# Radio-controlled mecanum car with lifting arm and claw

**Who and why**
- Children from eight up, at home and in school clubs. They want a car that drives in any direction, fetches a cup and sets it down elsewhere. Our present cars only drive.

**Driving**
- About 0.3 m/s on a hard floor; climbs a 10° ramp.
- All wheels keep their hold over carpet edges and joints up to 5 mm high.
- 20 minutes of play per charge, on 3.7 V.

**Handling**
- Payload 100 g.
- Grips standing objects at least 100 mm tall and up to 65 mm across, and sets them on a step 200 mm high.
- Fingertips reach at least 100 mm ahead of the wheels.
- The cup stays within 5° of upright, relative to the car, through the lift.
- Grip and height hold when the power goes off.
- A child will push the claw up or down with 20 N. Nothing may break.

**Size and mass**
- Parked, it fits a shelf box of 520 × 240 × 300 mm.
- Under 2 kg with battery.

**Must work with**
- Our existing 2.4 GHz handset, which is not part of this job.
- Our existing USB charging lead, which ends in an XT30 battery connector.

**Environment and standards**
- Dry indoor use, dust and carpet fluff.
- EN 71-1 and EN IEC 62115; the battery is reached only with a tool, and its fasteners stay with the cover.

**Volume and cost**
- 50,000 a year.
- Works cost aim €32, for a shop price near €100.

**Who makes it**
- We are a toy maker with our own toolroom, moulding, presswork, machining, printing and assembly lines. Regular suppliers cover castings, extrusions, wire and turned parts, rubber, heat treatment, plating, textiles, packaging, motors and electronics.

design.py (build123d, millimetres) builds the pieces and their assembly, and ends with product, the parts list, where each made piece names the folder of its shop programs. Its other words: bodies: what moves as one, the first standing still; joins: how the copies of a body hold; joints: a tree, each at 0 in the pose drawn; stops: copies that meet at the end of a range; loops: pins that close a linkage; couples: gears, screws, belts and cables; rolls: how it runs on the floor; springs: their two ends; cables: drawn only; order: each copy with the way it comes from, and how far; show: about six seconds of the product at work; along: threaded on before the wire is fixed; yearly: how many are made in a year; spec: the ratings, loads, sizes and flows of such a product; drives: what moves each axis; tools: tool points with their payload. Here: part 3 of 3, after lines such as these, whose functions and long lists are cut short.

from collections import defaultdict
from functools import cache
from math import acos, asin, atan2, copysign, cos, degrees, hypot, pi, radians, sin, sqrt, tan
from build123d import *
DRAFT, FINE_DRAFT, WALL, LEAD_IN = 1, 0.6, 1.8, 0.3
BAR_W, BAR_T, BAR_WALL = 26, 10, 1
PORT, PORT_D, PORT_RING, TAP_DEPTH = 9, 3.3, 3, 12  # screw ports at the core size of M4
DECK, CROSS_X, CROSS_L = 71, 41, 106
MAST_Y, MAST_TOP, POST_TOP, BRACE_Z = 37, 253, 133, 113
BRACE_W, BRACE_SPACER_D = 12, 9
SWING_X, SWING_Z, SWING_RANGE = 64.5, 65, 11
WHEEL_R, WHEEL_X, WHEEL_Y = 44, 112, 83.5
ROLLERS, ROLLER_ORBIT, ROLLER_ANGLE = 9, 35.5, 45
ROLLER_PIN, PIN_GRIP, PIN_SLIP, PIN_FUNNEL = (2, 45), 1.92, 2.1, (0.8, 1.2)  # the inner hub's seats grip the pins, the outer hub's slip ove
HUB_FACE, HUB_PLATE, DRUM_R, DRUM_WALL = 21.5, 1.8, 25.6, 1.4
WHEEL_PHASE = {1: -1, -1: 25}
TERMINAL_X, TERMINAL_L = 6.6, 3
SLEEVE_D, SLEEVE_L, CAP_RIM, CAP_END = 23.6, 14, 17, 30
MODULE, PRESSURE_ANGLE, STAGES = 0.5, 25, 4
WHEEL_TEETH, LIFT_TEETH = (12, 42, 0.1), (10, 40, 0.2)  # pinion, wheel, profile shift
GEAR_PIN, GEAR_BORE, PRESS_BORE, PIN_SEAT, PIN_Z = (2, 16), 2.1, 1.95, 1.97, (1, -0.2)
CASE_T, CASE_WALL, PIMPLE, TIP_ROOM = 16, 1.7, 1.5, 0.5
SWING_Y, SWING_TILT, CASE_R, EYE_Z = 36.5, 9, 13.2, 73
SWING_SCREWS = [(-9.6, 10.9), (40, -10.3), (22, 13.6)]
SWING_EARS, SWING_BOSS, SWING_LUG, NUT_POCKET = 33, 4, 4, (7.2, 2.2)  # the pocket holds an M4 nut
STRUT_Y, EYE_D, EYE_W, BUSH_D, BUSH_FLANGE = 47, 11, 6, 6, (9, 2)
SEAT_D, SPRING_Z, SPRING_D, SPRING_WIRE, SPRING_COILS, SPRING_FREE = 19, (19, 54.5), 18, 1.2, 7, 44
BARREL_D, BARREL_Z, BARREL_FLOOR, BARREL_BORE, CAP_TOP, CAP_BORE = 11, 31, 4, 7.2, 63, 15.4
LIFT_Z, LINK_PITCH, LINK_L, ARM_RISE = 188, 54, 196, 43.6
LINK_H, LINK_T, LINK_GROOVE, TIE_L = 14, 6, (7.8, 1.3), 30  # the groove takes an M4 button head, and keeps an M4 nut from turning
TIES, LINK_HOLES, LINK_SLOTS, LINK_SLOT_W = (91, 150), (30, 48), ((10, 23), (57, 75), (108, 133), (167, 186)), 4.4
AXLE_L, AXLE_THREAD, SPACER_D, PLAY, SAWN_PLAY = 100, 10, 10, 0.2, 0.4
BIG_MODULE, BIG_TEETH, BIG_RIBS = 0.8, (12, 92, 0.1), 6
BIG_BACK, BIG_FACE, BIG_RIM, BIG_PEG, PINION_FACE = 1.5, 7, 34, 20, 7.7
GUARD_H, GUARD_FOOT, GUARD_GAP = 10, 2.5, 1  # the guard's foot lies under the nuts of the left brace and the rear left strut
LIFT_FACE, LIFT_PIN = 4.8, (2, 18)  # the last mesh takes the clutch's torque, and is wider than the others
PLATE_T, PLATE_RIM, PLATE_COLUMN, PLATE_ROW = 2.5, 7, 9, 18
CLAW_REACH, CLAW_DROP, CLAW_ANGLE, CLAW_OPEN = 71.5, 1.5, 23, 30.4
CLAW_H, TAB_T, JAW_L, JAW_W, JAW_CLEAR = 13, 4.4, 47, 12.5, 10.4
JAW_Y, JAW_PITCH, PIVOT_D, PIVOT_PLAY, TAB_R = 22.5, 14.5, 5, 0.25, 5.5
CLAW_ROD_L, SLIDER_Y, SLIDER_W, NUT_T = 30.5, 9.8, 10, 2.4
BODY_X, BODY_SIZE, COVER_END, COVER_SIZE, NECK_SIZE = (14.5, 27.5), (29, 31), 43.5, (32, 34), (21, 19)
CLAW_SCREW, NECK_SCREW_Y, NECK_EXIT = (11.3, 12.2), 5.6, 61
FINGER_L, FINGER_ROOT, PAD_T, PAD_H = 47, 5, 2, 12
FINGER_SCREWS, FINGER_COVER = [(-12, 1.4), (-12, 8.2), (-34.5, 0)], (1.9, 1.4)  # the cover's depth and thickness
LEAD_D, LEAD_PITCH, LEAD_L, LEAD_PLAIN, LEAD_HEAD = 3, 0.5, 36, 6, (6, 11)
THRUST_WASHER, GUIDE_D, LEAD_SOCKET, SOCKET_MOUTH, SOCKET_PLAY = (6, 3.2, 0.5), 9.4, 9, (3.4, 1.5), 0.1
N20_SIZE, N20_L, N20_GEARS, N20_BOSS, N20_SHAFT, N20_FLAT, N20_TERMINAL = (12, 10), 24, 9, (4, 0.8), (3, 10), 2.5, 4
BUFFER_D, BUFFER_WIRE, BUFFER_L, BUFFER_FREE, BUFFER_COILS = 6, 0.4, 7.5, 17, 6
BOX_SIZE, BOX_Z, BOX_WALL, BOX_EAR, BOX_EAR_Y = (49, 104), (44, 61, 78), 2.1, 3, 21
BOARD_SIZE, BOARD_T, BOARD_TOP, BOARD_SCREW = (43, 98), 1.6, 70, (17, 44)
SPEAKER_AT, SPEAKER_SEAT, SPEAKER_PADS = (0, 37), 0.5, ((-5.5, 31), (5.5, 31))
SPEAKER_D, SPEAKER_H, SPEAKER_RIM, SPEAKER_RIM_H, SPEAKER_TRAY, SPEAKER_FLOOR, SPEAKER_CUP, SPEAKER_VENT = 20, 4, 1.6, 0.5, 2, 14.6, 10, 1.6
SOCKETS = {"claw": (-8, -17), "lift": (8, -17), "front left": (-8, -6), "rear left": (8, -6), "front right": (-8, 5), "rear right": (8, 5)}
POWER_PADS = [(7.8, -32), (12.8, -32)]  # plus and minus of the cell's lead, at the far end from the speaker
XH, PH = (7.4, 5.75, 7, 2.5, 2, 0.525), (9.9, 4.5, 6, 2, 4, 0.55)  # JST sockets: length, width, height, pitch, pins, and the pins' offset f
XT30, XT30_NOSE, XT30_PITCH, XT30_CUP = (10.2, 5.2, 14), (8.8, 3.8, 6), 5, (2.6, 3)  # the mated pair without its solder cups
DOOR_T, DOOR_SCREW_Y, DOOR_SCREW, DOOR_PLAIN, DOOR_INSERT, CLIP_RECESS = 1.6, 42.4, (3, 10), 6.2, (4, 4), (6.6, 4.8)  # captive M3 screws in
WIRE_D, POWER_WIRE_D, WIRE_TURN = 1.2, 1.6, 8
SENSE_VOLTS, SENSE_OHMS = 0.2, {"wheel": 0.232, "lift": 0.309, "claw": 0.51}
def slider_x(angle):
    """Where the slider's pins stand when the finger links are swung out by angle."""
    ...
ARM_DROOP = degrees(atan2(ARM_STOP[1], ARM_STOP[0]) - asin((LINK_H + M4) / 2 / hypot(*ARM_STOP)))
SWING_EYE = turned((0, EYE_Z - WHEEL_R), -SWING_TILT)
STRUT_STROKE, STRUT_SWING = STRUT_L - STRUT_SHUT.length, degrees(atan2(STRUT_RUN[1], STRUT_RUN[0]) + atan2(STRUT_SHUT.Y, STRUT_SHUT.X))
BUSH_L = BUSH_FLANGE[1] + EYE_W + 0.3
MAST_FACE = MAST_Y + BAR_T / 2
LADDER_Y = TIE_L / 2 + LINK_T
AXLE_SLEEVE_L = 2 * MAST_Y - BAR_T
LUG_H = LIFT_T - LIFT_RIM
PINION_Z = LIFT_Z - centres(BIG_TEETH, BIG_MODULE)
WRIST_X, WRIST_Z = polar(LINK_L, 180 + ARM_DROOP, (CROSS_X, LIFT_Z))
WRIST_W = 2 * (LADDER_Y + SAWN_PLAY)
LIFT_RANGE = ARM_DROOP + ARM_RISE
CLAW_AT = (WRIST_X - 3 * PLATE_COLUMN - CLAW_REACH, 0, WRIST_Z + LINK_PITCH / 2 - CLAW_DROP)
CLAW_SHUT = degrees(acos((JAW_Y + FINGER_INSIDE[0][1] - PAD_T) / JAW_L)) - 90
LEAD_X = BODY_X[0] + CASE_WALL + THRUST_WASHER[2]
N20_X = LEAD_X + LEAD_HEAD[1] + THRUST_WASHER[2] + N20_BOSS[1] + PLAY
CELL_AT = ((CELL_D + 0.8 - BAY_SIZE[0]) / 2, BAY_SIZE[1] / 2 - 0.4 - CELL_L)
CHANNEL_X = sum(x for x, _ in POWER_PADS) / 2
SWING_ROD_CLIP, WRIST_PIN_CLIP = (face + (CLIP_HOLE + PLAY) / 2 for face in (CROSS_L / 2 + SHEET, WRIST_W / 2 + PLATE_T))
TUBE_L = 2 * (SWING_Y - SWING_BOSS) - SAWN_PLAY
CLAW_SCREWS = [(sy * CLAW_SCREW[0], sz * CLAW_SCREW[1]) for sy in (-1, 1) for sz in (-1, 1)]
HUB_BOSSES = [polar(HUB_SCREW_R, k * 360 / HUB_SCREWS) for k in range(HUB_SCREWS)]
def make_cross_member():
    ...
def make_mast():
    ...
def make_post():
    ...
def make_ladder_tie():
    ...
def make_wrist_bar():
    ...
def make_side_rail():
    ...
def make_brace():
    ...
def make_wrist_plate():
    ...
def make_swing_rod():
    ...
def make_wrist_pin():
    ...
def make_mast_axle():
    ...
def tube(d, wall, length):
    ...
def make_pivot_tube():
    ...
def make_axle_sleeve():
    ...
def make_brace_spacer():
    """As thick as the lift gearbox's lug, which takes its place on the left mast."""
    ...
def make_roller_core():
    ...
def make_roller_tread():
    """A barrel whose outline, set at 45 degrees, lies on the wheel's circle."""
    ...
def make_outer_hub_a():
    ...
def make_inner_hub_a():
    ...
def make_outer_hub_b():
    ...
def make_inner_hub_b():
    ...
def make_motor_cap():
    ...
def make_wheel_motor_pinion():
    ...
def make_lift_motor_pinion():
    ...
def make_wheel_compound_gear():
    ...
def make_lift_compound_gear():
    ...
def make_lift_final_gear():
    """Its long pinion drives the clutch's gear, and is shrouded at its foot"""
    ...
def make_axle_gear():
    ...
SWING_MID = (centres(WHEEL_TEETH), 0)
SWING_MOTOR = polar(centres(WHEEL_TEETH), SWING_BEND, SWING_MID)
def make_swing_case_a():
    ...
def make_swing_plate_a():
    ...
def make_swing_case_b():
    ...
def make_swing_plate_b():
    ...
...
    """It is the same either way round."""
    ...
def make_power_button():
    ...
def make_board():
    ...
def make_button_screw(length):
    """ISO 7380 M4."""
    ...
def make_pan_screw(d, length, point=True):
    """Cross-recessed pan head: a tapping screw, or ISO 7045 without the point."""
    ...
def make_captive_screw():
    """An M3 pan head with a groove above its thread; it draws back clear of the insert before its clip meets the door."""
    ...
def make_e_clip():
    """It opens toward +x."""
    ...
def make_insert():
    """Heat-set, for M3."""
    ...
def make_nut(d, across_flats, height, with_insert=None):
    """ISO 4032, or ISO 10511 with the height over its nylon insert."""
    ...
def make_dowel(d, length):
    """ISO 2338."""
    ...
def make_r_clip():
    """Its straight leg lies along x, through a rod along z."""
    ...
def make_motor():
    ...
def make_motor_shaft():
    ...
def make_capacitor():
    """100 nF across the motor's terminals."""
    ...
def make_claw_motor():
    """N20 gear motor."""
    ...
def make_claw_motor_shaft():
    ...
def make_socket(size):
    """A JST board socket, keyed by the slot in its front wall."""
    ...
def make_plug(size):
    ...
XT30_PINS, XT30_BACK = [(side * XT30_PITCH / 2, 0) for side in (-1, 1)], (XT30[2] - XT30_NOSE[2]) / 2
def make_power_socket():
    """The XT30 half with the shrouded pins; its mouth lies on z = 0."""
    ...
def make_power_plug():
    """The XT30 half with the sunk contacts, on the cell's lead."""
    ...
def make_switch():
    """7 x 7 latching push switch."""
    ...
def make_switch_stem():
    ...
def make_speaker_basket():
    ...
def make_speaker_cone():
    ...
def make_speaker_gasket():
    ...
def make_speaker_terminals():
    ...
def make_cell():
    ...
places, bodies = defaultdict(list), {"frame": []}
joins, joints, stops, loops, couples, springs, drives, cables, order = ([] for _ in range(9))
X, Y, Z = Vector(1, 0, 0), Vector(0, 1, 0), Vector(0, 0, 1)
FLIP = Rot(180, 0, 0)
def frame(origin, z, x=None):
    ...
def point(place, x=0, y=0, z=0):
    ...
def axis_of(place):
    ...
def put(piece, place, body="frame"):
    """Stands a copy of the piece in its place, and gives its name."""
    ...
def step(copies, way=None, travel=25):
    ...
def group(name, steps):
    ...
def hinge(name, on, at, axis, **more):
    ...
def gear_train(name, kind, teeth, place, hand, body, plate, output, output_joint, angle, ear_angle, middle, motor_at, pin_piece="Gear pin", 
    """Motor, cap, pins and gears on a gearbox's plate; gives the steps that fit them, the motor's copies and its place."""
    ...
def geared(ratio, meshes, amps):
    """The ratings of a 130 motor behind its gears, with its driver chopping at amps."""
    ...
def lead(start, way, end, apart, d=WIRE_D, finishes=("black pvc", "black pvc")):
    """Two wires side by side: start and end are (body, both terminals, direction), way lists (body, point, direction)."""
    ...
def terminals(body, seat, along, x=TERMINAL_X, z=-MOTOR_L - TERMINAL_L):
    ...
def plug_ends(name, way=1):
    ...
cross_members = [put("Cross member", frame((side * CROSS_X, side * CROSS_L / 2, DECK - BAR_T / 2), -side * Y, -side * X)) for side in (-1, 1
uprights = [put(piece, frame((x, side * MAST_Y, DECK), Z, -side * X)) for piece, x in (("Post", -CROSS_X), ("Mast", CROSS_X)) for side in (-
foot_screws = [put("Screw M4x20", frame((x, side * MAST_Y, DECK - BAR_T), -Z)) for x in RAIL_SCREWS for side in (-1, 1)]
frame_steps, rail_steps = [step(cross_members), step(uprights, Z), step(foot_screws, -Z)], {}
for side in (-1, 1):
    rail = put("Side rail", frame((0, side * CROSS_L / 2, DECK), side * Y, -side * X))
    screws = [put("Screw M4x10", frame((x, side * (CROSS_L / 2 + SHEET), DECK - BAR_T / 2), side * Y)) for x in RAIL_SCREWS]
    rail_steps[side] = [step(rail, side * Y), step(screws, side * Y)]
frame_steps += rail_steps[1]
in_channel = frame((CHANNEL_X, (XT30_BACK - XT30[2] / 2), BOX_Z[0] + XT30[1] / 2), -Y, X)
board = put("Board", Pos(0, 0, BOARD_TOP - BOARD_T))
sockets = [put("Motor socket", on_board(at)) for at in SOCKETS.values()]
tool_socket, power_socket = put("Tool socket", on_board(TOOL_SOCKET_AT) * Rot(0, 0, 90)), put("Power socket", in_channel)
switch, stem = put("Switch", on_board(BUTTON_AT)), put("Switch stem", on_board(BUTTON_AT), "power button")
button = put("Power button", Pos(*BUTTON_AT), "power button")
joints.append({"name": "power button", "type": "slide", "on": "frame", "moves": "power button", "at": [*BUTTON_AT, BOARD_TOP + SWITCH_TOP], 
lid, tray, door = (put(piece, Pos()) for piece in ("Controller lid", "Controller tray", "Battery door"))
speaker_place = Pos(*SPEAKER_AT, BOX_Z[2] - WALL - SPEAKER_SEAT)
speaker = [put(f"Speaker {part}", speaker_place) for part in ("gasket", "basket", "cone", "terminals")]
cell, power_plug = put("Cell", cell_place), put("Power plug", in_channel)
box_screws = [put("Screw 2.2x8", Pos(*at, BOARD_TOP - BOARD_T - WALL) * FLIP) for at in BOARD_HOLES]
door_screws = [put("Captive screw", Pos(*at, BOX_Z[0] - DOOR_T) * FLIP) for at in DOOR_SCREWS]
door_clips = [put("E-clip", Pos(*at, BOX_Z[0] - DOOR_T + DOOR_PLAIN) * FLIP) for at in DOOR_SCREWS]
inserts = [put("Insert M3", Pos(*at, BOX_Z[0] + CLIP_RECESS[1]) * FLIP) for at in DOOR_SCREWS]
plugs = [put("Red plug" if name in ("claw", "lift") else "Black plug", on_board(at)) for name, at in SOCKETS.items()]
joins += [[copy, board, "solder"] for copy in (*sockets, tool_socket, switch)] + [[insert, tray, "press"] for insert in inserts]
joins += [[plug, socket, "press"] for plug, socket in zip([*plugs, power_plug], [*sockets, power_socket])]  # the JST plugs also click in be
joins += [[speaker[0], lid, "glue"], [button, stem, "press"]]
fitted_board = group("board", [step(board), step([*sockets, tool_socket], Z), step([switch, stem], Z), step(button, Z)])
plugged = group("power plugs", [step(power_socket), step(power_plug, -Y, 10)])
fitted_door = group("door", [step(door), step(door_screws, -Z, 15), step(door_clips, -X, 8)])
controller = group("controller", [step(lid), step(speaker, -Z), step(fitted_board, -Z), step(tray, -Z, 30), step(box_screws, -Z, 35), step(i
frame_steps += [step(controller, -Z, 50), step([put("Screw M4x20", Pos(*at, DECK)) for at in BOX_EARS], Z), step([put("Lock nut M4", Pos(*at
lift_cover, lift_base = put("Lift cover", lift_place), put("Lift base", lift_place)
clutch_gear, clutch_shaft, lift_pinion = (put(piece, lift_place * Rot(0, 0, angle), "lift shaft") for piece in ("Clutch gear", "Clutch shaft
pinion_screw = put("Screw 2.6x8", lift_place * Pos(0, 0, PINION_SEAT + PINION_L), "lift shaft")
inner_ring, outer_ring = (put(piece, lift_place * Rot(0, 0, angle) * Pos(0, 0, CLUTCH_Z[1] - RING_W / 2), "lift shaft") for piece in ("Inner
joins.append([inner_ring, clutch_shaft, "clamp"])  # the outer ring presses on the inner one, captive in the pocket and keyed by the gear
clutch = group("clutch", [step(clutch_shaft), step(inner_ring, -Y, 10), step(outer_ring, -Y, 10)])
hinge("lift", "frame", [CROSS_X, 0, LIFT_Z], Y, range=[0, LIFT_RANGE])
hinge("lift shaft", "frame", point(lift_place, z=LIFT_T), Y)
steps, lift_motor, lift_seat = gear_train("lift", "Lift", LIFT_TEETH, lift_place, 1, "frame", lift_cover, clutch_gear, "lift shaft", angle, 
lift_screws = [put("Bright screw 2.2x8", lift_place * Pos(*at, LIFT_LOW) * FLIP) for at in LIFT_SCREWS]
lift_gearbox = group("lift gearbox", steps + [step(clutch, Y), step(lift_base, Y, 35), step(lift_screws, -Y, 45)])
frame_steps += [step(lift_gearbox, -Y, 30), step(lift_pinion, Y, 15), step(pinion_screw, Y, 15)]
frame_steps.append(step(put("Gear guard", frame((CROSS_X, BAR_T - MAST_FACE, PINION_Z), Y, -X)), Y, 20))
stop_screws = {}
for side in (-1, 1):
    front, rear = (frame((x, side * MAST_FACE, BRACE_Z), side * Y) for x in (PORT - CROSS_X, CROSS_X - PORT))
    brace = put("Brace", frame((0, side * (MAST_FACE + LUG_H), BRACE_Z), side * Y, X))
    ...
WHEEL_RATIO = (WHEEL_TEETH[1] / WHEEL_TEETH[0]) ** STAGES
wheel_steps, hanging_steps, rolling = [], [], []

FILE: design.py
for end, along in (("front", -1), ("rear", 1)):
    swing_steps, strut_steps = [], []
    for flank, side in (("left", -1), ("right", 1)):
        name, hand, out = f"{end} {flank}", along * side, side * Y
        kind, swing, wheel = "A" if hand > 0 else "B", f"{end} {flank} swing", f"{end} {flank} wheel"
        upright = frame((along * WHEEL_X, side * SWING_Y, WHEEL_R), out, -side * X)
        place, angle = upright * Rot(0, 0, hand * SWING_TILT), WHEEL_PHASE[hand] + (180 if hand < 0 else 0)
        spun = upright * Rot(0, 0, angle)

        plate_copy, case = put(f"Swing plate {kind}", place, swing), put(f"Swing case {kind}", place, swing)
        axle = put("Axle gear", spun, wheel)
        hinge(swing, "frame", [along * SWING_X, side * (SWING_Y + CASE_T / 2), SWING_Z], -along * Y, range=[0, SWING_RANGE])
        hinge(wheel, swing, point(place, z=CASE_T), Y)
        steps, motor, seat = gear_train(name, "Wheel", WHEEL_TEETH, place, hand, swing, plate_copy, axle, wheel, angle - hand * SWING_TILT, SWING_EARS, SWING_MID, SWING_MOTOR)
        screws = [put("Screw 2.2x8", place * Pos(hand * x, y) * FLIP, swing) for x, y in SWING_SCREWS]
        swing_steps.append(step(group(f"{name} gearbox", steps + [step(case, out, 40), step(screws, -out, 40)]), out, 40))
        drives.append({"joint": wheel, "by": motor, **geared(WHEEL_RATIO, STAGES, SENSE_VOLTS / SENSE_OHMS["wheel"])})

        middle = spun * Pos(0, 0, WHEEL_Y - SWING_Y) * Rot(0, 0, 180 if hand < 0 else 0)
        outer, inner = put(f"Outer hub {kind}", middle, wheel), put(f"Inner hub {kind}", middle * FLIP, wheel)
        rollers, treads = [], []
        for k in range(ROLLERS):
            roller, at = f"{name} roller {k + 1}", middle * Rot(0, 0, k * 360 / ROLLERS) * Pos(hand * ROLLER_ORBIT) * Rot(-ROLLER_ANGLE, 0, 0)
            core, tread, pin = put("Roller core", at, roller), put("Roller tread", at, roller), put("Roller pin", at * Pos(0, 0, -ROLLER_PIN[1] / 2), wheel)
            hinge(roller, wheel, point(at), axis_of(at))
            joins.append([tread, core, "overmould"])
            rollers.append(group(roller, [step(core), step(tread, axis_of(at), 45), step(pin, axis_of(at), 50)]))
            treads.append(tread)
        screws = [put("Screw 2.2x8", middle * Pos(hand * x, y, -HUB_PLATE) * FLIP, wheel) for x, y in HUB_BOSSES]
        built = group(wheel, [step(inner), step(rollers, out, 45), step(outer, out, 30), step(screws, -out, 30)])
        wheel_steps += [step(built, out, 20), step(put("Screw 2.6x8", middle, wheel), out, 45)]
        rolling.append([wheel, *treads])

        low, high = Vector(along * WHEEL_X, side * STRUT_Y, EYE_Z), Vector(along * (CROSS_X + PORT), side * STRUT_Y, BRACE_Z)
        rise, upper, lower = (high - low).normalized(), f"{name} strut", f"{name} strut rod"
        strut = frame(low, rise, Y.cross(rise))
        cap, barrel = put("Strut cap", strut, upper), put("Strut barrel", strut, upper)
        plunger, foot, spring = put("Strut rod", strut, lower), put("Strut foot", strut, lower), put("Strut spring", strut * Pos(0, 0, SPRING_Z[0]), upper)
        joins += [[cap, barrel, "glue"], [plunger, foot, "press"]]  # the cap is solvent-cemented
        hinge(upper, "frame", high, -along * Y, range=[0, STRUT_SWING])
        joints.append({"name": lower, "type": "slide", "on": upper, "moves": lower, "at": point(strut, z=BARREL_Z), "axis": rise, "range": [0, STRUT_STROKE]})
        loops.append({"between": [lower, swing], "at": low, "axis": Y})
        springs.append({"copy": spring, "from": [lower, point(strut, z=SPRING_Z[0])], "to": [upper, point(strut, z=SPRING_Z[1])]})
        stops += [{"joint": swing, "at": 0, "between": [plunger, barrel]}, {"joint": swing, "at": SWING_RANGE, "between": [foot, barrel]}]
        seats = [at - out * (EYE_W / 2 + BUSH_FLANGE[1]) for at in (high, low)]
        bushes = [put("Strut bush", frame(at, out), body) for at, body in zip(seats, ("frame", swing))]
        built = group(upper, [step(barrel), step(plunger, rise, 55), step(spring, -rise, 45), step(foot, -rise), step(cap, rise), step(bushes, -out, 12)])
        under = GUARD_FOOT if (end, flank) == ("rear", "left") else 0  # the gear guard's foot
        bolts = [put("Screw M4x30" if under else "Screw M4x25", frame(seats[0] + out * BUSH_L, out)), put("Screw M4x20", frame(seats[1] + out * BUSH_L, out), swing)]
        nuts = [put("Lock nut M4", frame(seats[0] - out * (BAR_T + under), -out)), put("Lock nut M4", place * Pos(hand * SWING_EYE[0], SWING_EYE[1], WALL - SWING_LUG + NUT_POCKET[1]) * FLIP, swing)]
        strut_steps += [step(built, out, 30), step(bolts, out, 35), step(nuts, -out, 12)]

        x, y = along * (CROSS_X + BAR_W / 2 + 3.5), SOCKETS[name][1]
        over = [("frame", (x, y, SWING_Z), Z), ("frame", (along * CROSS_X, y, DECK + 10), (-along, 0, 0.3)), ("frame", (along * 18, y, BOX_Z[2] + 13), (-along, 0, 0))]
        lead(terminals(swing, seat, Z), [(swing, point(seat, z=-CAP_END - 4.5) - along * X * 12, -along * X), *over], plug_ends(name, -along), (0, WIRE_D + 0.1, 0))

    at = (along * SWING_X, 0, SWING_Z)
    rod_place = frame(at, Y, X * -along)
    swing_rod, pivot_tube = put("Swing rod", rod_place), put("Pivot tube", rod_place * Pos(0, 0, -TUBE_L / 2))
    # Tube and gearboxes are threaded on the rod at the bench; the rod then goes into the right rail, and the left rail closes the frame.
    frame_steps.append(step(group(f"{end} axle", [step(swing_rod), step(pivot_tube, -Y, 100), *swing_steps]), -Y, 10))
    clips = [put("R-clip", rod_place * Pos(0, 0, side * SWING_ROD_CLIP) * Rot(0, 180, 0)) for side in (-1, 1)]
    joins += [[clip, swing_rod, "clamp"] for clip in clips]
    hanging_steps += [step(clips, -along * X, 10), *strut_steps]
frame_steps += rail_steps[-1] + hanging_steps

# Ladders
reach = Vector(-cos(radians(ARM_DROOP)), 0, -sin(radians(ARM_DROOP)))
ladders, pivot_steps = [], []
for ladder, z in (("lift", LIFT_Z), ("upper ladder", LIFT_Z + LINK_PITCH)):
    pivot = Vector(CROSS_X, 0, z)
    facing = -1 if ladder == "lift" else 1  # the lower ties show their slots upward
    steps = [step([put("Ladder tie", frame(pivot + reach * s + facing * Y * TIE_L / 2, -facing * Y, reach), ladder) for s in TIES])]
    for side in (-1, 1):
        link = put("Arm link", frame(pivot + side * Y * (TIE_L + LINK_T) / 2, -Y, reach), ladder)
        screws = [put("Screw M4x10", frame(pivot + reach * (s + port) + side * Y * (LADDER_Y - LINK_GROOVE[1]), side * Y), ladder) for s in TIES for port in (-PORT, PORT)]
        steps += [step(link, side * Y), step(screws, side * Y)]
        if ladder == "lift":
            stops.append({"joint": "lift", "at": 0, "between": [link, stop_screws[side]]})
    if ladder == "lift":
        lift_gear, at = put("Lift gear", frame(pivot - Y * LADDER_Y, -Y, reach), ladder), pivot + reach * LINK_HOLES[0]
        screw = put("Screw M4x20", frame(at - Y * (LADDER_Y + BIG_BACK + BIG_FACE - 1), -Y), ladder)
        steps += [step(lift_gear, -Y), step(screw, -Y), step(put("Lock nut M4", frame(at - Y * (TIE_L / 2 + LINK_GROOVE[1]), Y, reach), ladder), Y, 12)]
        couples.insert(0, {"follows": "lift shaft", "drive": "lift", "ratio": -BIG_TEETH[1] / BIG_TEETH[0], "between": [lift_pinion, lift_gear]})
    steps.append(step(put("Axle sleeve", frame(pivot - Y * AXLE_SLEEVE_L / 2, Y)), Y, 70))
    steps += [step(put("Arm spacer", frame(pivot + side * Y * (LADDER_Y + PLAY), side * Y)), side * Y, 15) for side in ((1,) if ladder == "lift" else (-1, 1))]
    lug = LUG_H if ladder == "lift" else 0
    ladders.append(group(f"{ladder} links", steps))
    pivot_steps.append(step(put("Mast axle", frame(pivot - Y * lug / 2, Y)), Y, 105))
    pivot_steps += [step(put("Lock nut M4", frame(pivot + side * Y * (MAST_FACE + (lug if side < 0 else 0)), side * Y, X)), side * Y, 12) for side in (-1, 1)]
hinge("upper ladder", "frame", [CROSS_X, 0, LIFT_Z + LINK_PITCH], Y)
hinge("wrist", "lift", [WRIST_X, 0, WRIST_Z], Y)
loops.append({"between": ["upper ladder", "wrist"], "at": [WRIST_X, 0, WRIST_Z + LINK_PITCH], "axis": Y})
LIFT_RATIO = (LIFT_TEETH[1] / LIFT_TEETH[0]) ** STAGES * BIG_TEETH[1] / BIG_TEETH[0]
# The lift's driver limits it to a little under the 1.5 N m at which the clutch slips.
drives.append({"joint": "lift", "by": lift_motor, **geared(LIFT_RATIO, STAGES + 1, SENSE_VOLTS / SENSE_OHMS["lift"])})

# Claw
claw = Pos(*CLAW_AT)
rearward = claw * frame((0, 0, 0), X, Y)
n20_place, screw_place, slider_place = claw * frame((N20_X, 0, 0), -X, Z), claw * frame((LEAD_X, 0, 0), -X, Z), claw * Pos(slider_x(CLAW_ANGLE))
claw_body, neck = put("Claw body", claw, "wrist"), put("Claw neck", rearward, "wrist")
n20, n20_shaft, lead_screw = put("Claw motor", n20_place, "wrist"), put("Claw motor shaft", n20_place, "lead screw"), put("Lead screw", screw_place, "lead screw")
thrust_washers = [put("Thrust washer", screw_place * Pos(0, 0, z), "wrist") for z in (0, -LEAD_HEAD[1] - THRUST_WASHER[2] - PLAY / 2)]
neck_screws = [put("Screw 2.2x9.5", rearward * Pos(*at, BODY_X[1] + 2), "wrist") for at in CLAW_SCREWS]
slider, slider_lid = put("Slider", slider_place, "grip"), put("Slider lid", slider_place, "grip")
lead_nut = put("Nut M3", slider_place * frame((-NUT_T / 2, 0, 0), X, Z), "grip")
# Opening runs the nut off its thread just before the links meet; the spring keeps it against the thread, which takes it up again on closing.
buffer_seat = slider_place * frame((-SLIDER_W / 2 - 0.5, 0, 0), -X)
spring_seat, buffer = put("Brass washer M3", buffer_seat * Pos(0, 0, -0.5), "grip"), put("Buffer spring", buffer_seat, "grip")
washer, end_nut = put("Washer M3", buffer_seat * Pos(0, 0, BUFFER_L), "lead screw"), put("Lock nut M3", buffer_seat * Pos(0, 0, BUFFER_L + 0.5), "lead screw")
GRIP_RANGE = [round(slider_x(angle) - slider_x(CLAW_ANGLE), 2) for angle in (CLAW_OPEN, CLAW_SHUT)]
joints.append({"name": "grip", "type": "slide", "on": "wrist", "moves": "grip", "at": point(slider_place), "axis": X, "range": GRIP_RANGE})
hinge("lead screw", "wrist", point(screw_place), X)
couples.append({"follows": "lead screw", "drive": "grip", "ratio": -360 / LEAD_PITCH, "between": [lead_screw, lead_nut]})
springs.append({"copy": buffer, "from": ["grip", point(buffer_seat)], "to": ["lead screw", point(buffer_seat, z=BUFFER_L)]})
# The motor gives 0.01 N m rated and 0.016 at its driver's limit, at 370 rpm; thread and thrust washer take 0.47 N mm a newton.
drives.append({"joint": "grip", "by": [n20, n20_shaft], "rated": 21, "peak": 34, "speed": 3})
lower_links, rods, fingers, upper_links, pads = [], [], [], [], []
link_screws = [put("Screw 2.2x8", slider_place * Pos(*at, CLAW_H / 2 - 2), "grip") for at in SLIDER_PINS]
for flank, side in (("left", -1), ("right", 1)):
    inner, outer, finger, rod_name = (f"{flank} {part}" for part in ("inner link", "outer link", "finger", "claw rod"))
    swung = {body: claw * Pos(0, side * y) * Rot(0, 0, 180 - side * CLAW_ANGLE) for body, y in ((inner, JAW_Y), (outer, JAW_Y + JAW_PITCH))}
    for body, at in swung.items():
        lower_links.append(put("Inner claw link" if body == inner else "Outer claw link", at, body))
        upper_links.append(put("Claw link lid", at, body))
        link_screws += [put("Screw 2.2x8", at * Pos(*pin, CLAW_H / 2 - 2), body) for pin in JAW_PINS]
        hinge(body, "wrist", point(at), Z)
    knuckle, near, far = point(swung[inner], JAW_L), point(slider_place, 0, side * SLIDER_Y), point(swung[inner], JAW_L / 2)
    handed, under = Rot(90 - 90 * side, 0, 0), Pos(knuckle + Z * (FINGER_COVER[0] - CLAW_H / 2))
    finger_copy, pad = put(f"{flank.title()} finger", Pos(knuckle), finger), put("Finger pad", Pos(knuckle) * handed, finger)
    cover = put("Finger cover", under * Pos(0, 0, FINGER_COVER[1] / 2) * handed, finger)
    screws = [put("Screw 2.2x6.5", under * Pos(x, side * y) * FLIP, finger) for x, y in FINGER_SCREWS]
    joins.append([pad, finger_copy, "snap"])
    pads.append(pad)
    fingers.append(group(finger, [step(finger_copy), step(pad, -side * Y, 15), step(cover, -Z, 10), step(screws, -Z, 10)]))
    rods.append(put("Claw rod", frame(near, Z, far - near), rod_name))
    hinge(finger, inner, knuckle, Z)
    hinge(rod_name, "grip", near, Z)
    loops += [{"between": [outer, finger], "at": point(swung[outer], JAW_L), "axis": Z}, {"between": [rod_name, inner], "at": far, "axis": Z}]
stops += [{"joint": "grip", "at": GRIP_RANGE[0], "between": upper_links[:2]}, {"joint": "grip", "at": GRIP_RANGE[1], "between": pads}]
screwed_on = {"put": [lead_nut], "from": -X, "travel": 30}
built_claw = group("claw", [step(claw_body), step(thrust_washers[0], X, 20), step(lead_screw, X, 55), step(thrust_washers[1], X, 10), step([n20, n20_shaft], X, 20), step(neck, X, 35), step(neck_screws, X), screwed_on,
                            step(slider, -Z), step(lower_links, -Z), step(rods + fingers, Z), step([slider_lid, *upper_links], Z), step(link_screws, Z),
                            step(spring_seat, -X, 20), step(buffer, -X, 20), step(washer, -X, 12), step(end_nut, -X, 12)])

# Wrist
bar_xs, bar_z = (WRIST_X - 3 * PLATE_COLUMN, WRIST_X), WRIST_Z + LINK_PITCH / 2
front_bar, rear_bar = (put("Wrist bar", frame((x, -WRIST_W / 2, bar_z), Y, Z), "wrist") for x in bar_xs)
seats = [frame((bar_xs[0] + BAR_T / 2, side * NECK_SCREW_Y, bar_z), X) for side in (-1, 1)]  # washers bridge the bar's slot
steps = [step(front_bar), step(built_claw, -X), step([put("Washer M3", at, "wrist") for at in seats], X), step([put("Screw 2.9x19", at * Pos(0, 0, 0.5), "wrist") for at in seats], X)]
stops.append({"joint": "lift", "at": LIFT_RANGE, "between": [link, rear_bar]})
for side in (-1, 1):
    screws = [put("Screw M4x10", frame((x, side * (WRIST_W / 2 + PLATE_T), bar_z + port), side * Y), "wrist") for x in bar_xs for port in (-PORT, PORT)]
    steps.append(step(put("Wrist plate", frame((WRIST_X, side * (WRIST_W + PLATE_T) / 2 + PLATE_T / 2, WRIST_Z), -Y, X), "wrist"), side * Y))
    steps += [step(rear_bar, Y)] * (side < 0) + [step(screws, side * Y)]
arm_steps = [step(group("wrist", steps))]
for z, way, ladder in ((WRIST_Z, -X, ladders[0]), (WRIST_Z + LINK_PITCH, Z, ladders[1])):
    pin_place = frame((WRIST_X, 0, z), Y, -way)
    pin = put("Wrist pin", pin_place, "wrist")
    clips = [put("R-clip", pin_place * Pos(0, 0, side * WRIST_PIN_CLIP), "wrist") for side in (-1, 1)]
    joins += [[clip, pin, "clamp"] for clip in clips]
    arm_steps += [step(ladder, X, 30), step(pin, -Y, 65), step(clips, way, 10)]
arm = group("arm", arm_steps)
order += frame_steps + [step(plugs, Z, 10), step(arm, Z, 210)] + pivot_steps + wheel_steps

# Leads of the lift, the claw, the cell and the speaker
beside, cap_end = WIRE_D + 0.1, point(lift_seat, z=-CAP_END)
loop = [(cap_end + Vector(-10, -5, -6), (-0.6, 0.2, -1)), ((19, -80, 140), (-0.5, 0.6, -1)), ((4, -57, 119), (-1, 0.9, -0.3)), ((-17, -MAST_FACE - 1, BRACE_Z + BRACE_W / 2 + 3), (-0.4, 1, 0)), ((-6, -27, BRACE_Z - 4), (0.7, 0.5, -1))]
lead(terminals("frame", lift_seat, X), [("frame", *way) for way in loop], plug_ends("lift"), (beside, 0, 0.6))
on_ladder = lambda s, above: Vector(CROSS_X, 0, LIFT_Z) + reach * s + Y.cross(reach) * above
weave = [("lift", on_ladder(s, above * (BAR_T / 2 + 2.5)), -reach) for s, above in ((TIES[1] + 10, -1), (TIES[1] - 10, -1), (TIES[0] + 10, 1), (TIES[0] - 10, 1))]
wrist = [("wrist", point(claw, NECK_EXIT, 0, -NECK_SIZE[1] / 2), -Z), ("wrist", (bar_xs[0] - 6, 0, WRIST_Z + 1), X), ("wrist", (WRIST_X, 0, WRIST_Z + 8), (1, 0, 0.3))]
# The claw's lead turns over the lower ladder's sleeve, so that its way is equally long at every height of the arm
over_sleeve = [("lift", on_ladder(LINK_HOLES[0], WIRE_TURN), -reach), ("frame", (CROSS_X, 0, LIFT_Z + WIRE_TURN), X), ("frame", (CROSS_X + WIRE_TURN, 0, LIFT_Z), -Z)]
drop = [("frame", (CROSS_X - 12, 0, PINION_Z), (-0.7, 0, -1)), ("frame", (4, -8, BRACE_Z - 6), (-0.7, -0.4, -1))]
lead(terminals("wrist", n20_place, Z, N20_TERMINAL, -N20_L - TERMINAL_L), wrist + weave + over_sleeve + drop, plug_ends("claw", -1), (0, beside, 0))
plug_cups, socket_cups = ([point(in_channel, *pin, z) for pin in XT30_PINS] for z in (XT30_BACK + XT30_CUP[1], XT30_BACK - XT30[2] - XT30_CUP[1]))
cell_ends, twin, poles = [Vector(*CELL_AT, BOX_Z[0] + z) for z in (7, 5)], (POWER_WIRE_D + 0.2, 0, 0), ("red pvc", "black pvc")
lead(("frame", cell_ends, (1, -0.5, 0)), [("frame", (CHANNEL_X - 1, CELL_AT[1] + 6, BOX_Z[0] + 4), (0.3, 1, 0))], ("frame", plug_cups, Y), twin, POWER_WIRE_D, poles)
slack = [("frame", (CHANNEL_X, y, BOX_Z[0] + z), way) for y, z, way in ((-24, 15, Y), (20, 15, Y), (26, 9, -Z), (20, XT30[1] / 2, -Y))]  # lets the plugs come 70 mm out of the bay
lead(("frame", [Vector(*pad, BOARD_TOP - BOARD_T) for pad in POWER_PADS], -Z), slack, ("frame", socket_cups, -Y), twin, POWER_WIRE_D, poles)
for side, pad, finish in zip((-1, 1), SPEAKER_PADS, ("red pvc", "black pvc")):
    solder = point(speaker_place, side * SPEAKER_CUP / 10, -(SPEAKER_FLOOR + SPEAKER_CUP) / 4, -SPEAKER_TRAY - 1.3)
    cables.append({"d": 0.6, "finish": finish, "through": [["frame", solder, side * X], ["frame", [*pad, BOARD_TOP], -Z]]})

if __name__ == "__main__":
    copies = lambda piece, shape: [place * shape for place in places[piece]]
    assembly = Compound(children=[
        *copies("Cross member", make_cross_member()),  # Cross member
        *copies("Mast", make_mast()),  # Mast
        *copies("Post", make_post()),  # Post
        *copies("Side rail", make_side_rail()),  # Side rail
        *copies("Brace", make_brace()),  # Brace
        *copies("Brace spacer", make_brace_spacer()),  # Brace spacer
        *copies("Swing rod", make_swing_rod()),  # Swing rod
        *copies("Pivot tube", make_pivot_tube()),  # Pivot tube
        *copies("Swing plate A", make_swing_plate_a()),  # Swing plate A
        *copies("Swing plate B", make_swing_plate_b()),  # Swing plate B
        *copies("Swing case A", make_swing_case_a()),  # Swing case A
        *copies("Swing case B", make_swing_case_b()),  # Swing case B
        *copies("Motor cap", make_motor_cap()),  # Motor cap
        *copies("Wheel motor pinion", make_wheel_motor_pinion()),  # Wheel motor pinion
        *copies("Wheel compound gear", make_wheel_compound_gear()),  # Wheel compound gear
        *copies("Axle gear", make_axle_gear()),  # Axle gear
        *copies("Outer hub A", make_outer_hub_a()),  # Outer hub A
        *copies("Outer hub B", make_outer_hub_b()),  # Outer hub B
        *copies("Inner hub A", make_inner_hub_a()),  # Inner hub A
        *copies("Inner hub B", make_inner_hub_b()),  # Inner hub B
        *copies("Roller core", make_roller_core()),  # Roller core
        *copies("Roller tread", make_roller_tread()),  # Roller tread
        *copies("Strut cap", make_strut_cap()),  # Strut cap
        *copies("Strut barrel", make_strut_barrel()),  # Strut barrel
        *copies("Strut rod", make_strut_rod()),  # Strut rod
        *copies("Strut foot", make_strut_foot()),  # Strut foot
        *copies("Strut spring", make_strut_spring()),  # Strut spring
        *copies("Strut bush", make_strut_bush()),  # Strut bush
        *copies("Lift cover", make_lift_cover()),  # Lift cover
        *copies("Lift base", make_lift_base()),  # Lift base
        *copies("Lift motor pinion", make_lift_motor_pinion()),  # Lift motor pinion
        *copies("Lift compound gear", make_lift_compound_gear()),  # Lift compound gear
        *copies("Lift final gear", make_lift_final_gear()),  # Lift final gear
        *copies("Clutch gear", make_clutch_gear()),  # Clutch gear
        *copies("Clutch shaft", make_clutch_shaft()),  # Clutch shaft
        *copies("Clutch spring", make_clutch_spring()),  # Clutch spring
        *copies("Inner clutch spring", make_inner_clutch_spring()),  # Inner clutch spring

        *copies("Lift pinion", make_lift_pinion()),  # Lift pinion
        *copies("Gear guard", make_gear_guard()),  # Gear guard
        *copies("Lift gear", make_lift_gear()),  # Lift gear
        *copies("Arm link", make_arm_link()),  # Arm link
        *copies("Ladder tie", make_ladder_tie()),  # Ladder tie
        *copies("Arm spacer", make_arm_spacer()),  # Arm spacer
        *copies("Mast axle", make_mast_axle()),  # Mast axle
        *copies("Axle sleeve", make_axle_sleeve()),  # Axle sleeve
        *copies("Wrist plate", make_wrist_plate()),  # Wrist plate
        *copies("Wrist bar", make_wrist_bar()),  # Wrist bar
        *copies("Wrist pin", make_wrist_pin()),  # Wrist pin
        *copies("Claw body", make_claw_body()),  # Claw body
        *copies("Claw neck", make_claw_neck()),  # Claw neck
        *copies("Lead screw", make_lead_screw()),  # Lead screw
        *copies("Slider", make_slider()),  # Slider
        *copies("Slider lid", make_slider_lid()),  # Slider lid
        *copies("Buffer spring", make_buffer_spring()),  # Buffer spring
        *copies("Claw rod", make_claw_rod()),  # Claw rod
        *copies("Claw link lid", make_claw_link_lid()),  # Claw link lid
        *copies("Inner claw link", make_inner_claw_link()),  # Inner claw link
        *copies("Outer claw link", make_outer_claw_link()),  # Outer claw link
        *copies("Left finger", make_left_finger()),  # Left finger
        *copies("Right finger", make_right_finger()),  # Right finger
        *copies("Finger cover", make_finger_cover()),  # Finger cover
        *copies("Finger pad", make_finger_pad()),  # Finger pad
        *copies("Controller lid", make_controller_lid()),  # Controller lid
        *copies("Controller tray", make_controller_tray()),  # Controller tray
        *copies("Battery door", make_battery_door()),  # Battery door
        *copies("Power button", make_power_button()),  # Power button
        *copies("Board", make_board()),  # Board
        *copies("Motor", make_motor()),  # Motor
        *copies("Motor shaft", make_motor_shaft()),  # Motor shaft
        *copies("Capacitor", make_capacitor()),  # Capacitor
        *copies("Claw motor", make_claw_motor()),  # Claw motor
        *copies("Claw motor shaft", make_claw_motor_shaft()),  # Claw motor shaft
        *copies("Cell", make_cell()),  # Cell
        *copies("Speaker basket", make_speaker_basket()),  # Speaker basket
        *copies("Speaker cone", make_speaker_cone()),  # Speaker cone
        *copies("Speaker gasket", make_speaker_gasket()),  # Speaker gasket
        *copies("Speaker terminals", make_speaker_terminals()),  # Speaker terminals
        *copies("Switch", make_switch()),  # Switch
        *copies("Switch stem", make_switch_stem()),  # Switch stem
        *copies("Motor socket", make_socket(XH)),  # Motor socket
        *copies("Tool socket", make_socket(PH)),  # Tool socket
        *copies("Power socket", make_power_socket()),  # Power socket
        *copies("Red plug", make_plug(XH)),  # Red plug
        *copies("Black plug", make_plug(XH)),  # Black plug
        *copies("Power plug", make_power_plug()),  # Power plug
        *copies("Gear pin", make_dowel(*GEAR_PIN)),  # Gear pin
        *copies("Lift gear pin", make_dowel(*LIFT_PIN)),  # Lift gear pin
        *copies("Roller pin", make_dowel(*ROLLER_PIN)),  # Roller pin
        *copies("R-clip", make_r_clip()),  # R-clip
        *copies("Screw M4x10", make_button_screw(10)),  # Screw M4x10
        *copies("Screw M4x20", make_button_screw(20)),  # Screw M4x20
        *copies("Screw M4x25", make_button_screw(25)),  # Screw M4x25
        *copies("Screw M4x30", make_button_screw(30)),  # Screw M4x30
        *copies("Captive screw", make_captive_screw()),  # Captive screw
        *copies("E-clip", make_e_clip()),  # E-clip
        *copies("Insert M3", make_insert()),  # Insert M3
        *copies("Bright screw 2.2x8", make_pan_screw(2.2, 8)),  # Bright screw 2.2x8
        *copies("Screw 2.2x6.5", make_pan_screw(2.2, 6.5)),  # Screw 2.2x6.5
        *copies("Screw 2.2x8", make_pan_screw(2.2, 8)),  # Screw 2.2x8
        *copies("Screw 2.2x9.5", make_pan_screw(2.2, 9.5)),  # Screw 2.2x9.5
        *copies("Screw 2.2x16", make_pan_screw(2.2, 16)),  # Screw 2.2x16
        *copies("Screw 2.6x8", make_pan_screw(2.6, 8)),  # Screw 2.6x8
        *copies("Screw 2.9x19", make_pan_screw(2.9, 19)),  # Screw 2.9x19
        *copies("Lock nut M4", make_nut(4, 7, 3.2, 5)),  # Lock nut M4
        *copies("Lock nut M3", make_nut(3, 5.5, 2.4, 4)),  # Lock nut M3
        *copies("Nut M3", make_nut(3, 5.5, NUT_T)),  # Nut M3
        *copies("Washer M3", tube(7, 1.9, 0.5)),  # Washer M3
        *copies("Brass washer M3", tube(7, 1.9, 0.5)),  # Brass washer M3
        *copies("Thrust washer", tube(THRUST_WASHER[0], (THRUST_WASHER[0] - THRUST_WASHER[1]) / 2, THRUST_WASHER[2])),  # Thrust washer
    ])


def made(material, finish, *names, **more):
    return {name: {"folder": name.lower().replace(" ", "_"), "material": material, "finish": finish, **more} for name in names}


def bought(name, material, finish, grams, **more):
    return {"bought": name, "material": material, "finish": finish, "grams": grams, **more}


ANODISED, BLACK = "#45464b anodised aluminium", "#2e2f32 plastic"
MOTOR_130, N20, LATCHING = "small brushed DC motor 130, 3.7 V, 13000 rpm, knurled shaft", "micro metal gear motor N20, 3 V, 300 rpm", "PCB latching push switch 7 x 7, self-locking"
SPEAKER = "small loudspeaker 20 x 4, 32 ohm, 0.25 W"

product = {
    "name": "Mecanum car with robot arm and claw",
    "yearly": 50000,
    "pieces": {
        **made("aluminium 6063-T6", ANODISED, "Cross member", "Mast", "Post", "Ladder tie", "Wrist bar", "Arm link"),
        **made("aluminium 6063-T6", "aluminium", "Pivot tube"),
        **made("aluminium 5052-H32", ANODISED, "Side rail", "Brace", "Wrist plate"),
        **made("steel C45", "nickel", "Swing rod", "Wrist pin", "Mast axle"),
        **made("cold-heading steel C10C", "nickel", "Strut rod"),
        **made("bolt steel 23MnB4", "nickel", "Lead screw"),
        **made("stainless steel 304", "stainless steel", "Strut spring", "Buffer spring", "Axle sleeve"),
        **made("stainless spring steel 301", "stainless steel", "Clutch spring", "Inner clutch spring", flexible=True),
        **made("ABS", BLACK, "Swing plate A", "Swing plate B", "Swing case A", "Swing case B", "Motor cap", "Outer hub A", "Outer hub B", "Inner hub A", "Inner hub B", "Strut cap", "Strut barrel", "Strut foot", "Lift cover", "Lift base", "Gear guard",
               "Claw body", "Claw neck", "Slider", "Slider lid", "Claw rod", "Claw link lid", "Inner claw link", "Outer claw link", "Left finger", "Right finger", "Finger cover", "Controller lid", "Controller tray", "Battery door", "Power button"),
        **made("PP", "#f47a2a plastic", "Roller core"),
        **made("TPE", "#343434 rubber", "Roller tread"),
        **made("TPE", "#d8202e rubber", "Finger pad"),
        **made("acetal (POM)", "white plastic", "Wheel compound gear", "Lift compound gear", "Lift final gear", "Clutch gear", "Clutch shaft"),
        **made("PA6", "white plastic", "Wheel motor pinion", "Lift motor pinion"),
        **made("acetal (POM)", BLACK, "Axle gear", "Lift gear", "Arm spacer", "Brace spacer"),
        **made("PA6", BLACK, "Lift pinion", "Strut bush"),
        **made("FR4", "green", "Board"),
        "Motor": bought(MOTOR_130, "steel", "zinc steel", 16.6),
        "Motor shaft": bought(MOTOR_130, "steel", "steel", 0.27),
        "Capacitor": bought("ceramic capacitor 100 nF 50 V, radial", "ceramic", "yellow plastic", 0.1),
        "Claw motor": bought(N20, "steel", "zinc steel", 8.5),
        "Claw motor shaft": bought(N20, "steel", "steel", 0.75),
        "Thrust washer": bought("PTFE washer 3.2 x 6 x 0.5", "ptfe", "white plastic", 0.02),
        "Cell": bought("lithium-ion cell 18650, 3.7 V, 1500 mAh, 10 A, with protection board, thermistor and leads", "steel can in shrink sleeve", "blue plastic", 42),
        "Speaker basket": bought(SPEAKER, "zinc steel", "zinc steel", 2.4),
        "Speaker cone": bought(SPEAKER, "paper or polyester film", "black", 0.08, flexible=True),
        "Speaker gasket": bought(SPEAKER, "grey board", "grey", 0.04),
        "Speaker terminals": bought(SPEAKER, "epoxy board with solder pads", "green", 0.01),
        "Switch": bought(LATCHING, "pa66", "black plastic", 0.6),
        "Switch stem": bought(LATCHING, "pom", "white plastic", 0.1),
        "Motor socket": bought("JST XH board socket B2B-XH-A, 2 pins, 3 A", "pa66", "black plastic", 0.3),
        "Tool socket": bought("JST PH board socket B4B-PH-K, 4 pins, 2 A", "pa66", "black plastic", 0.3),
        "Power socket": bought("in-line battery connector XT30U-M, 2 pins, 15 A", "pa66", "yellow plastic", 0.9),
        "Red plug": bought("JST XH plug XHP-2, red, crimped, 3 A", "pa66", "#c0202e plastic", 0.25),
        "Black plug": bought("JST XH plug XHP-2, black, crimped, 3 A", "pa66", "black plastic", 0.25),
        "Power plug": bought("in-line battery connector XT30U-F, 2 pins, 15 A", "pa66", "yellow plastic", 0.9),
        "R-clip": bought("R-clip 0.9 mm, for 4 mm pin, nickel-plated", "spring steel", "nickel", 0.2, flexible=True),
        "Gear pin": {"bought": "ISO2338 2x16"},
        "Lift gear pin": {"bought": "ISO2338 2x18"},
        "Roller pin": {"bought": "ISO2338 2x45"},
        **{f"Screw M4x{length}": {"bought": f"ISO7380 M4x{length}", "finish": "blackened steel"} for length in (10, 20, 25, 30)},
        **{f"Screw {size}": {"bought": f"TAPPING {size}", "finish": "blackened steel"} for size in ("2.2x6.5", "2.2x8", "2.2x9.5", "2.2x16", "2.6x8", "2.9x19")},
        "Bright screw 2.2x8": {"bought": "TAPPING 2.2x8", "finish": "zinc steel"},
        "Captive screw": bought("captive pan head screw M3 x 10, grooved for an E-clip", "steel", "zinc steel", 0.8, threads=[{"male": True, "d": DOOR_SCREW[0], "pitch": 0.5, "from": [0, 0, -DOOR_PLAIN], "to": [0, 0, -DOOR_SCREW[1]]}]),
        "E-clip": {"bought": "DIN6799 2.3"},
        "Insert M3": {"bought": "INSERT M3x4"},
        "Lock nut M4": {"bought": "ISO10511 M4"},
        "Lock nut M3": {"bought": "ISO10511 M3"},
        "Nut M3": {"bought": "ISO4032 M3", "finish": "brass"},
        "Brass washer M3": {"bought": "ISO7089 M3", "finish": "brass"},
        "Washer M3": {"bought": "ISO7089 M3"},
    },
    "bodies": bodies,
    "joins": joins,
    "joints": joints,
    "stops": stops,
    "loops": loops,
    "couples": couples,
    "springs": springs,
    "drives": drives,
    "tools": [{"on": "Right finger-1", "at": [CLAW_AT[0] - JAW_L * cos(radians(CLAW_ANGLE)) - FINGER_L / 2, 0, CLAW_AT[2]], "payload_kg": 0.1}],
    "rolls": {"along": [-1, 0, 0], "wheels": rolling},  # with its wheels run against each other it also goes sideways and spins
    # Cell, 3.7 V, 10 A at most: 20 AWG leads by the XT30 pair to the board, then a 3 A resettable fuse and the P-channel switch that the power button works.
    # For charging, the cell comes out of its bay and goes by the same plug on the USB charging cable, which is no part of the car.
    # Motor rail, 3.7 V behind that switch, 2.6 A running, 4.5 A with every driver at its limit: the button cuts all six motors.
    # Logic rail, 2.5 V, 0.05 A from a low-drop regulator: the 2.4 GHz radio controller and the tool socket.
    # Three DRV8833 dual bridges, 1.5 A each way, with dead time, braking and thermal cut-out; each motor by its XH plug (3 A) and a 24 AWG twin lead.
    # Sense resistors limit the four wheels to 0.86 A, the lift to 0.65 A (130 motors, 0.45 A running) and the claw to 0.39 A (N20); the controller
    # reads all six, and turns a motor off after 0.3 s at its limit until its stick is let go. A transistor drives the speaker by its own leads.
    # There are no encoders or limit switches. A stopped motor is shorted by its bridge; the lift motor's friction holds the arm, and the lead screw locks itself.
    # Hot-melt in the outlets of the motor caps and the claw's neck takes the pull off the solder; it is not drawn
    "cables": cables,
    "order": order,
    "show": [{"move": {"roll": 120}, "seconds": 1}, {"move": {"grip": GRIP_RANGE[1]}, "seconds": 1.2}, {"move": {"lift": 65}, "seconds": 1.8}, {"move": {"roll": 0}, "seconds": 1}, {"move": {"lift": 0, "grip": 0}, "seconds": 1.8}],
    "spec": {"grams": 1500, "volts": 3.7, "run_hours": 0.33},
}
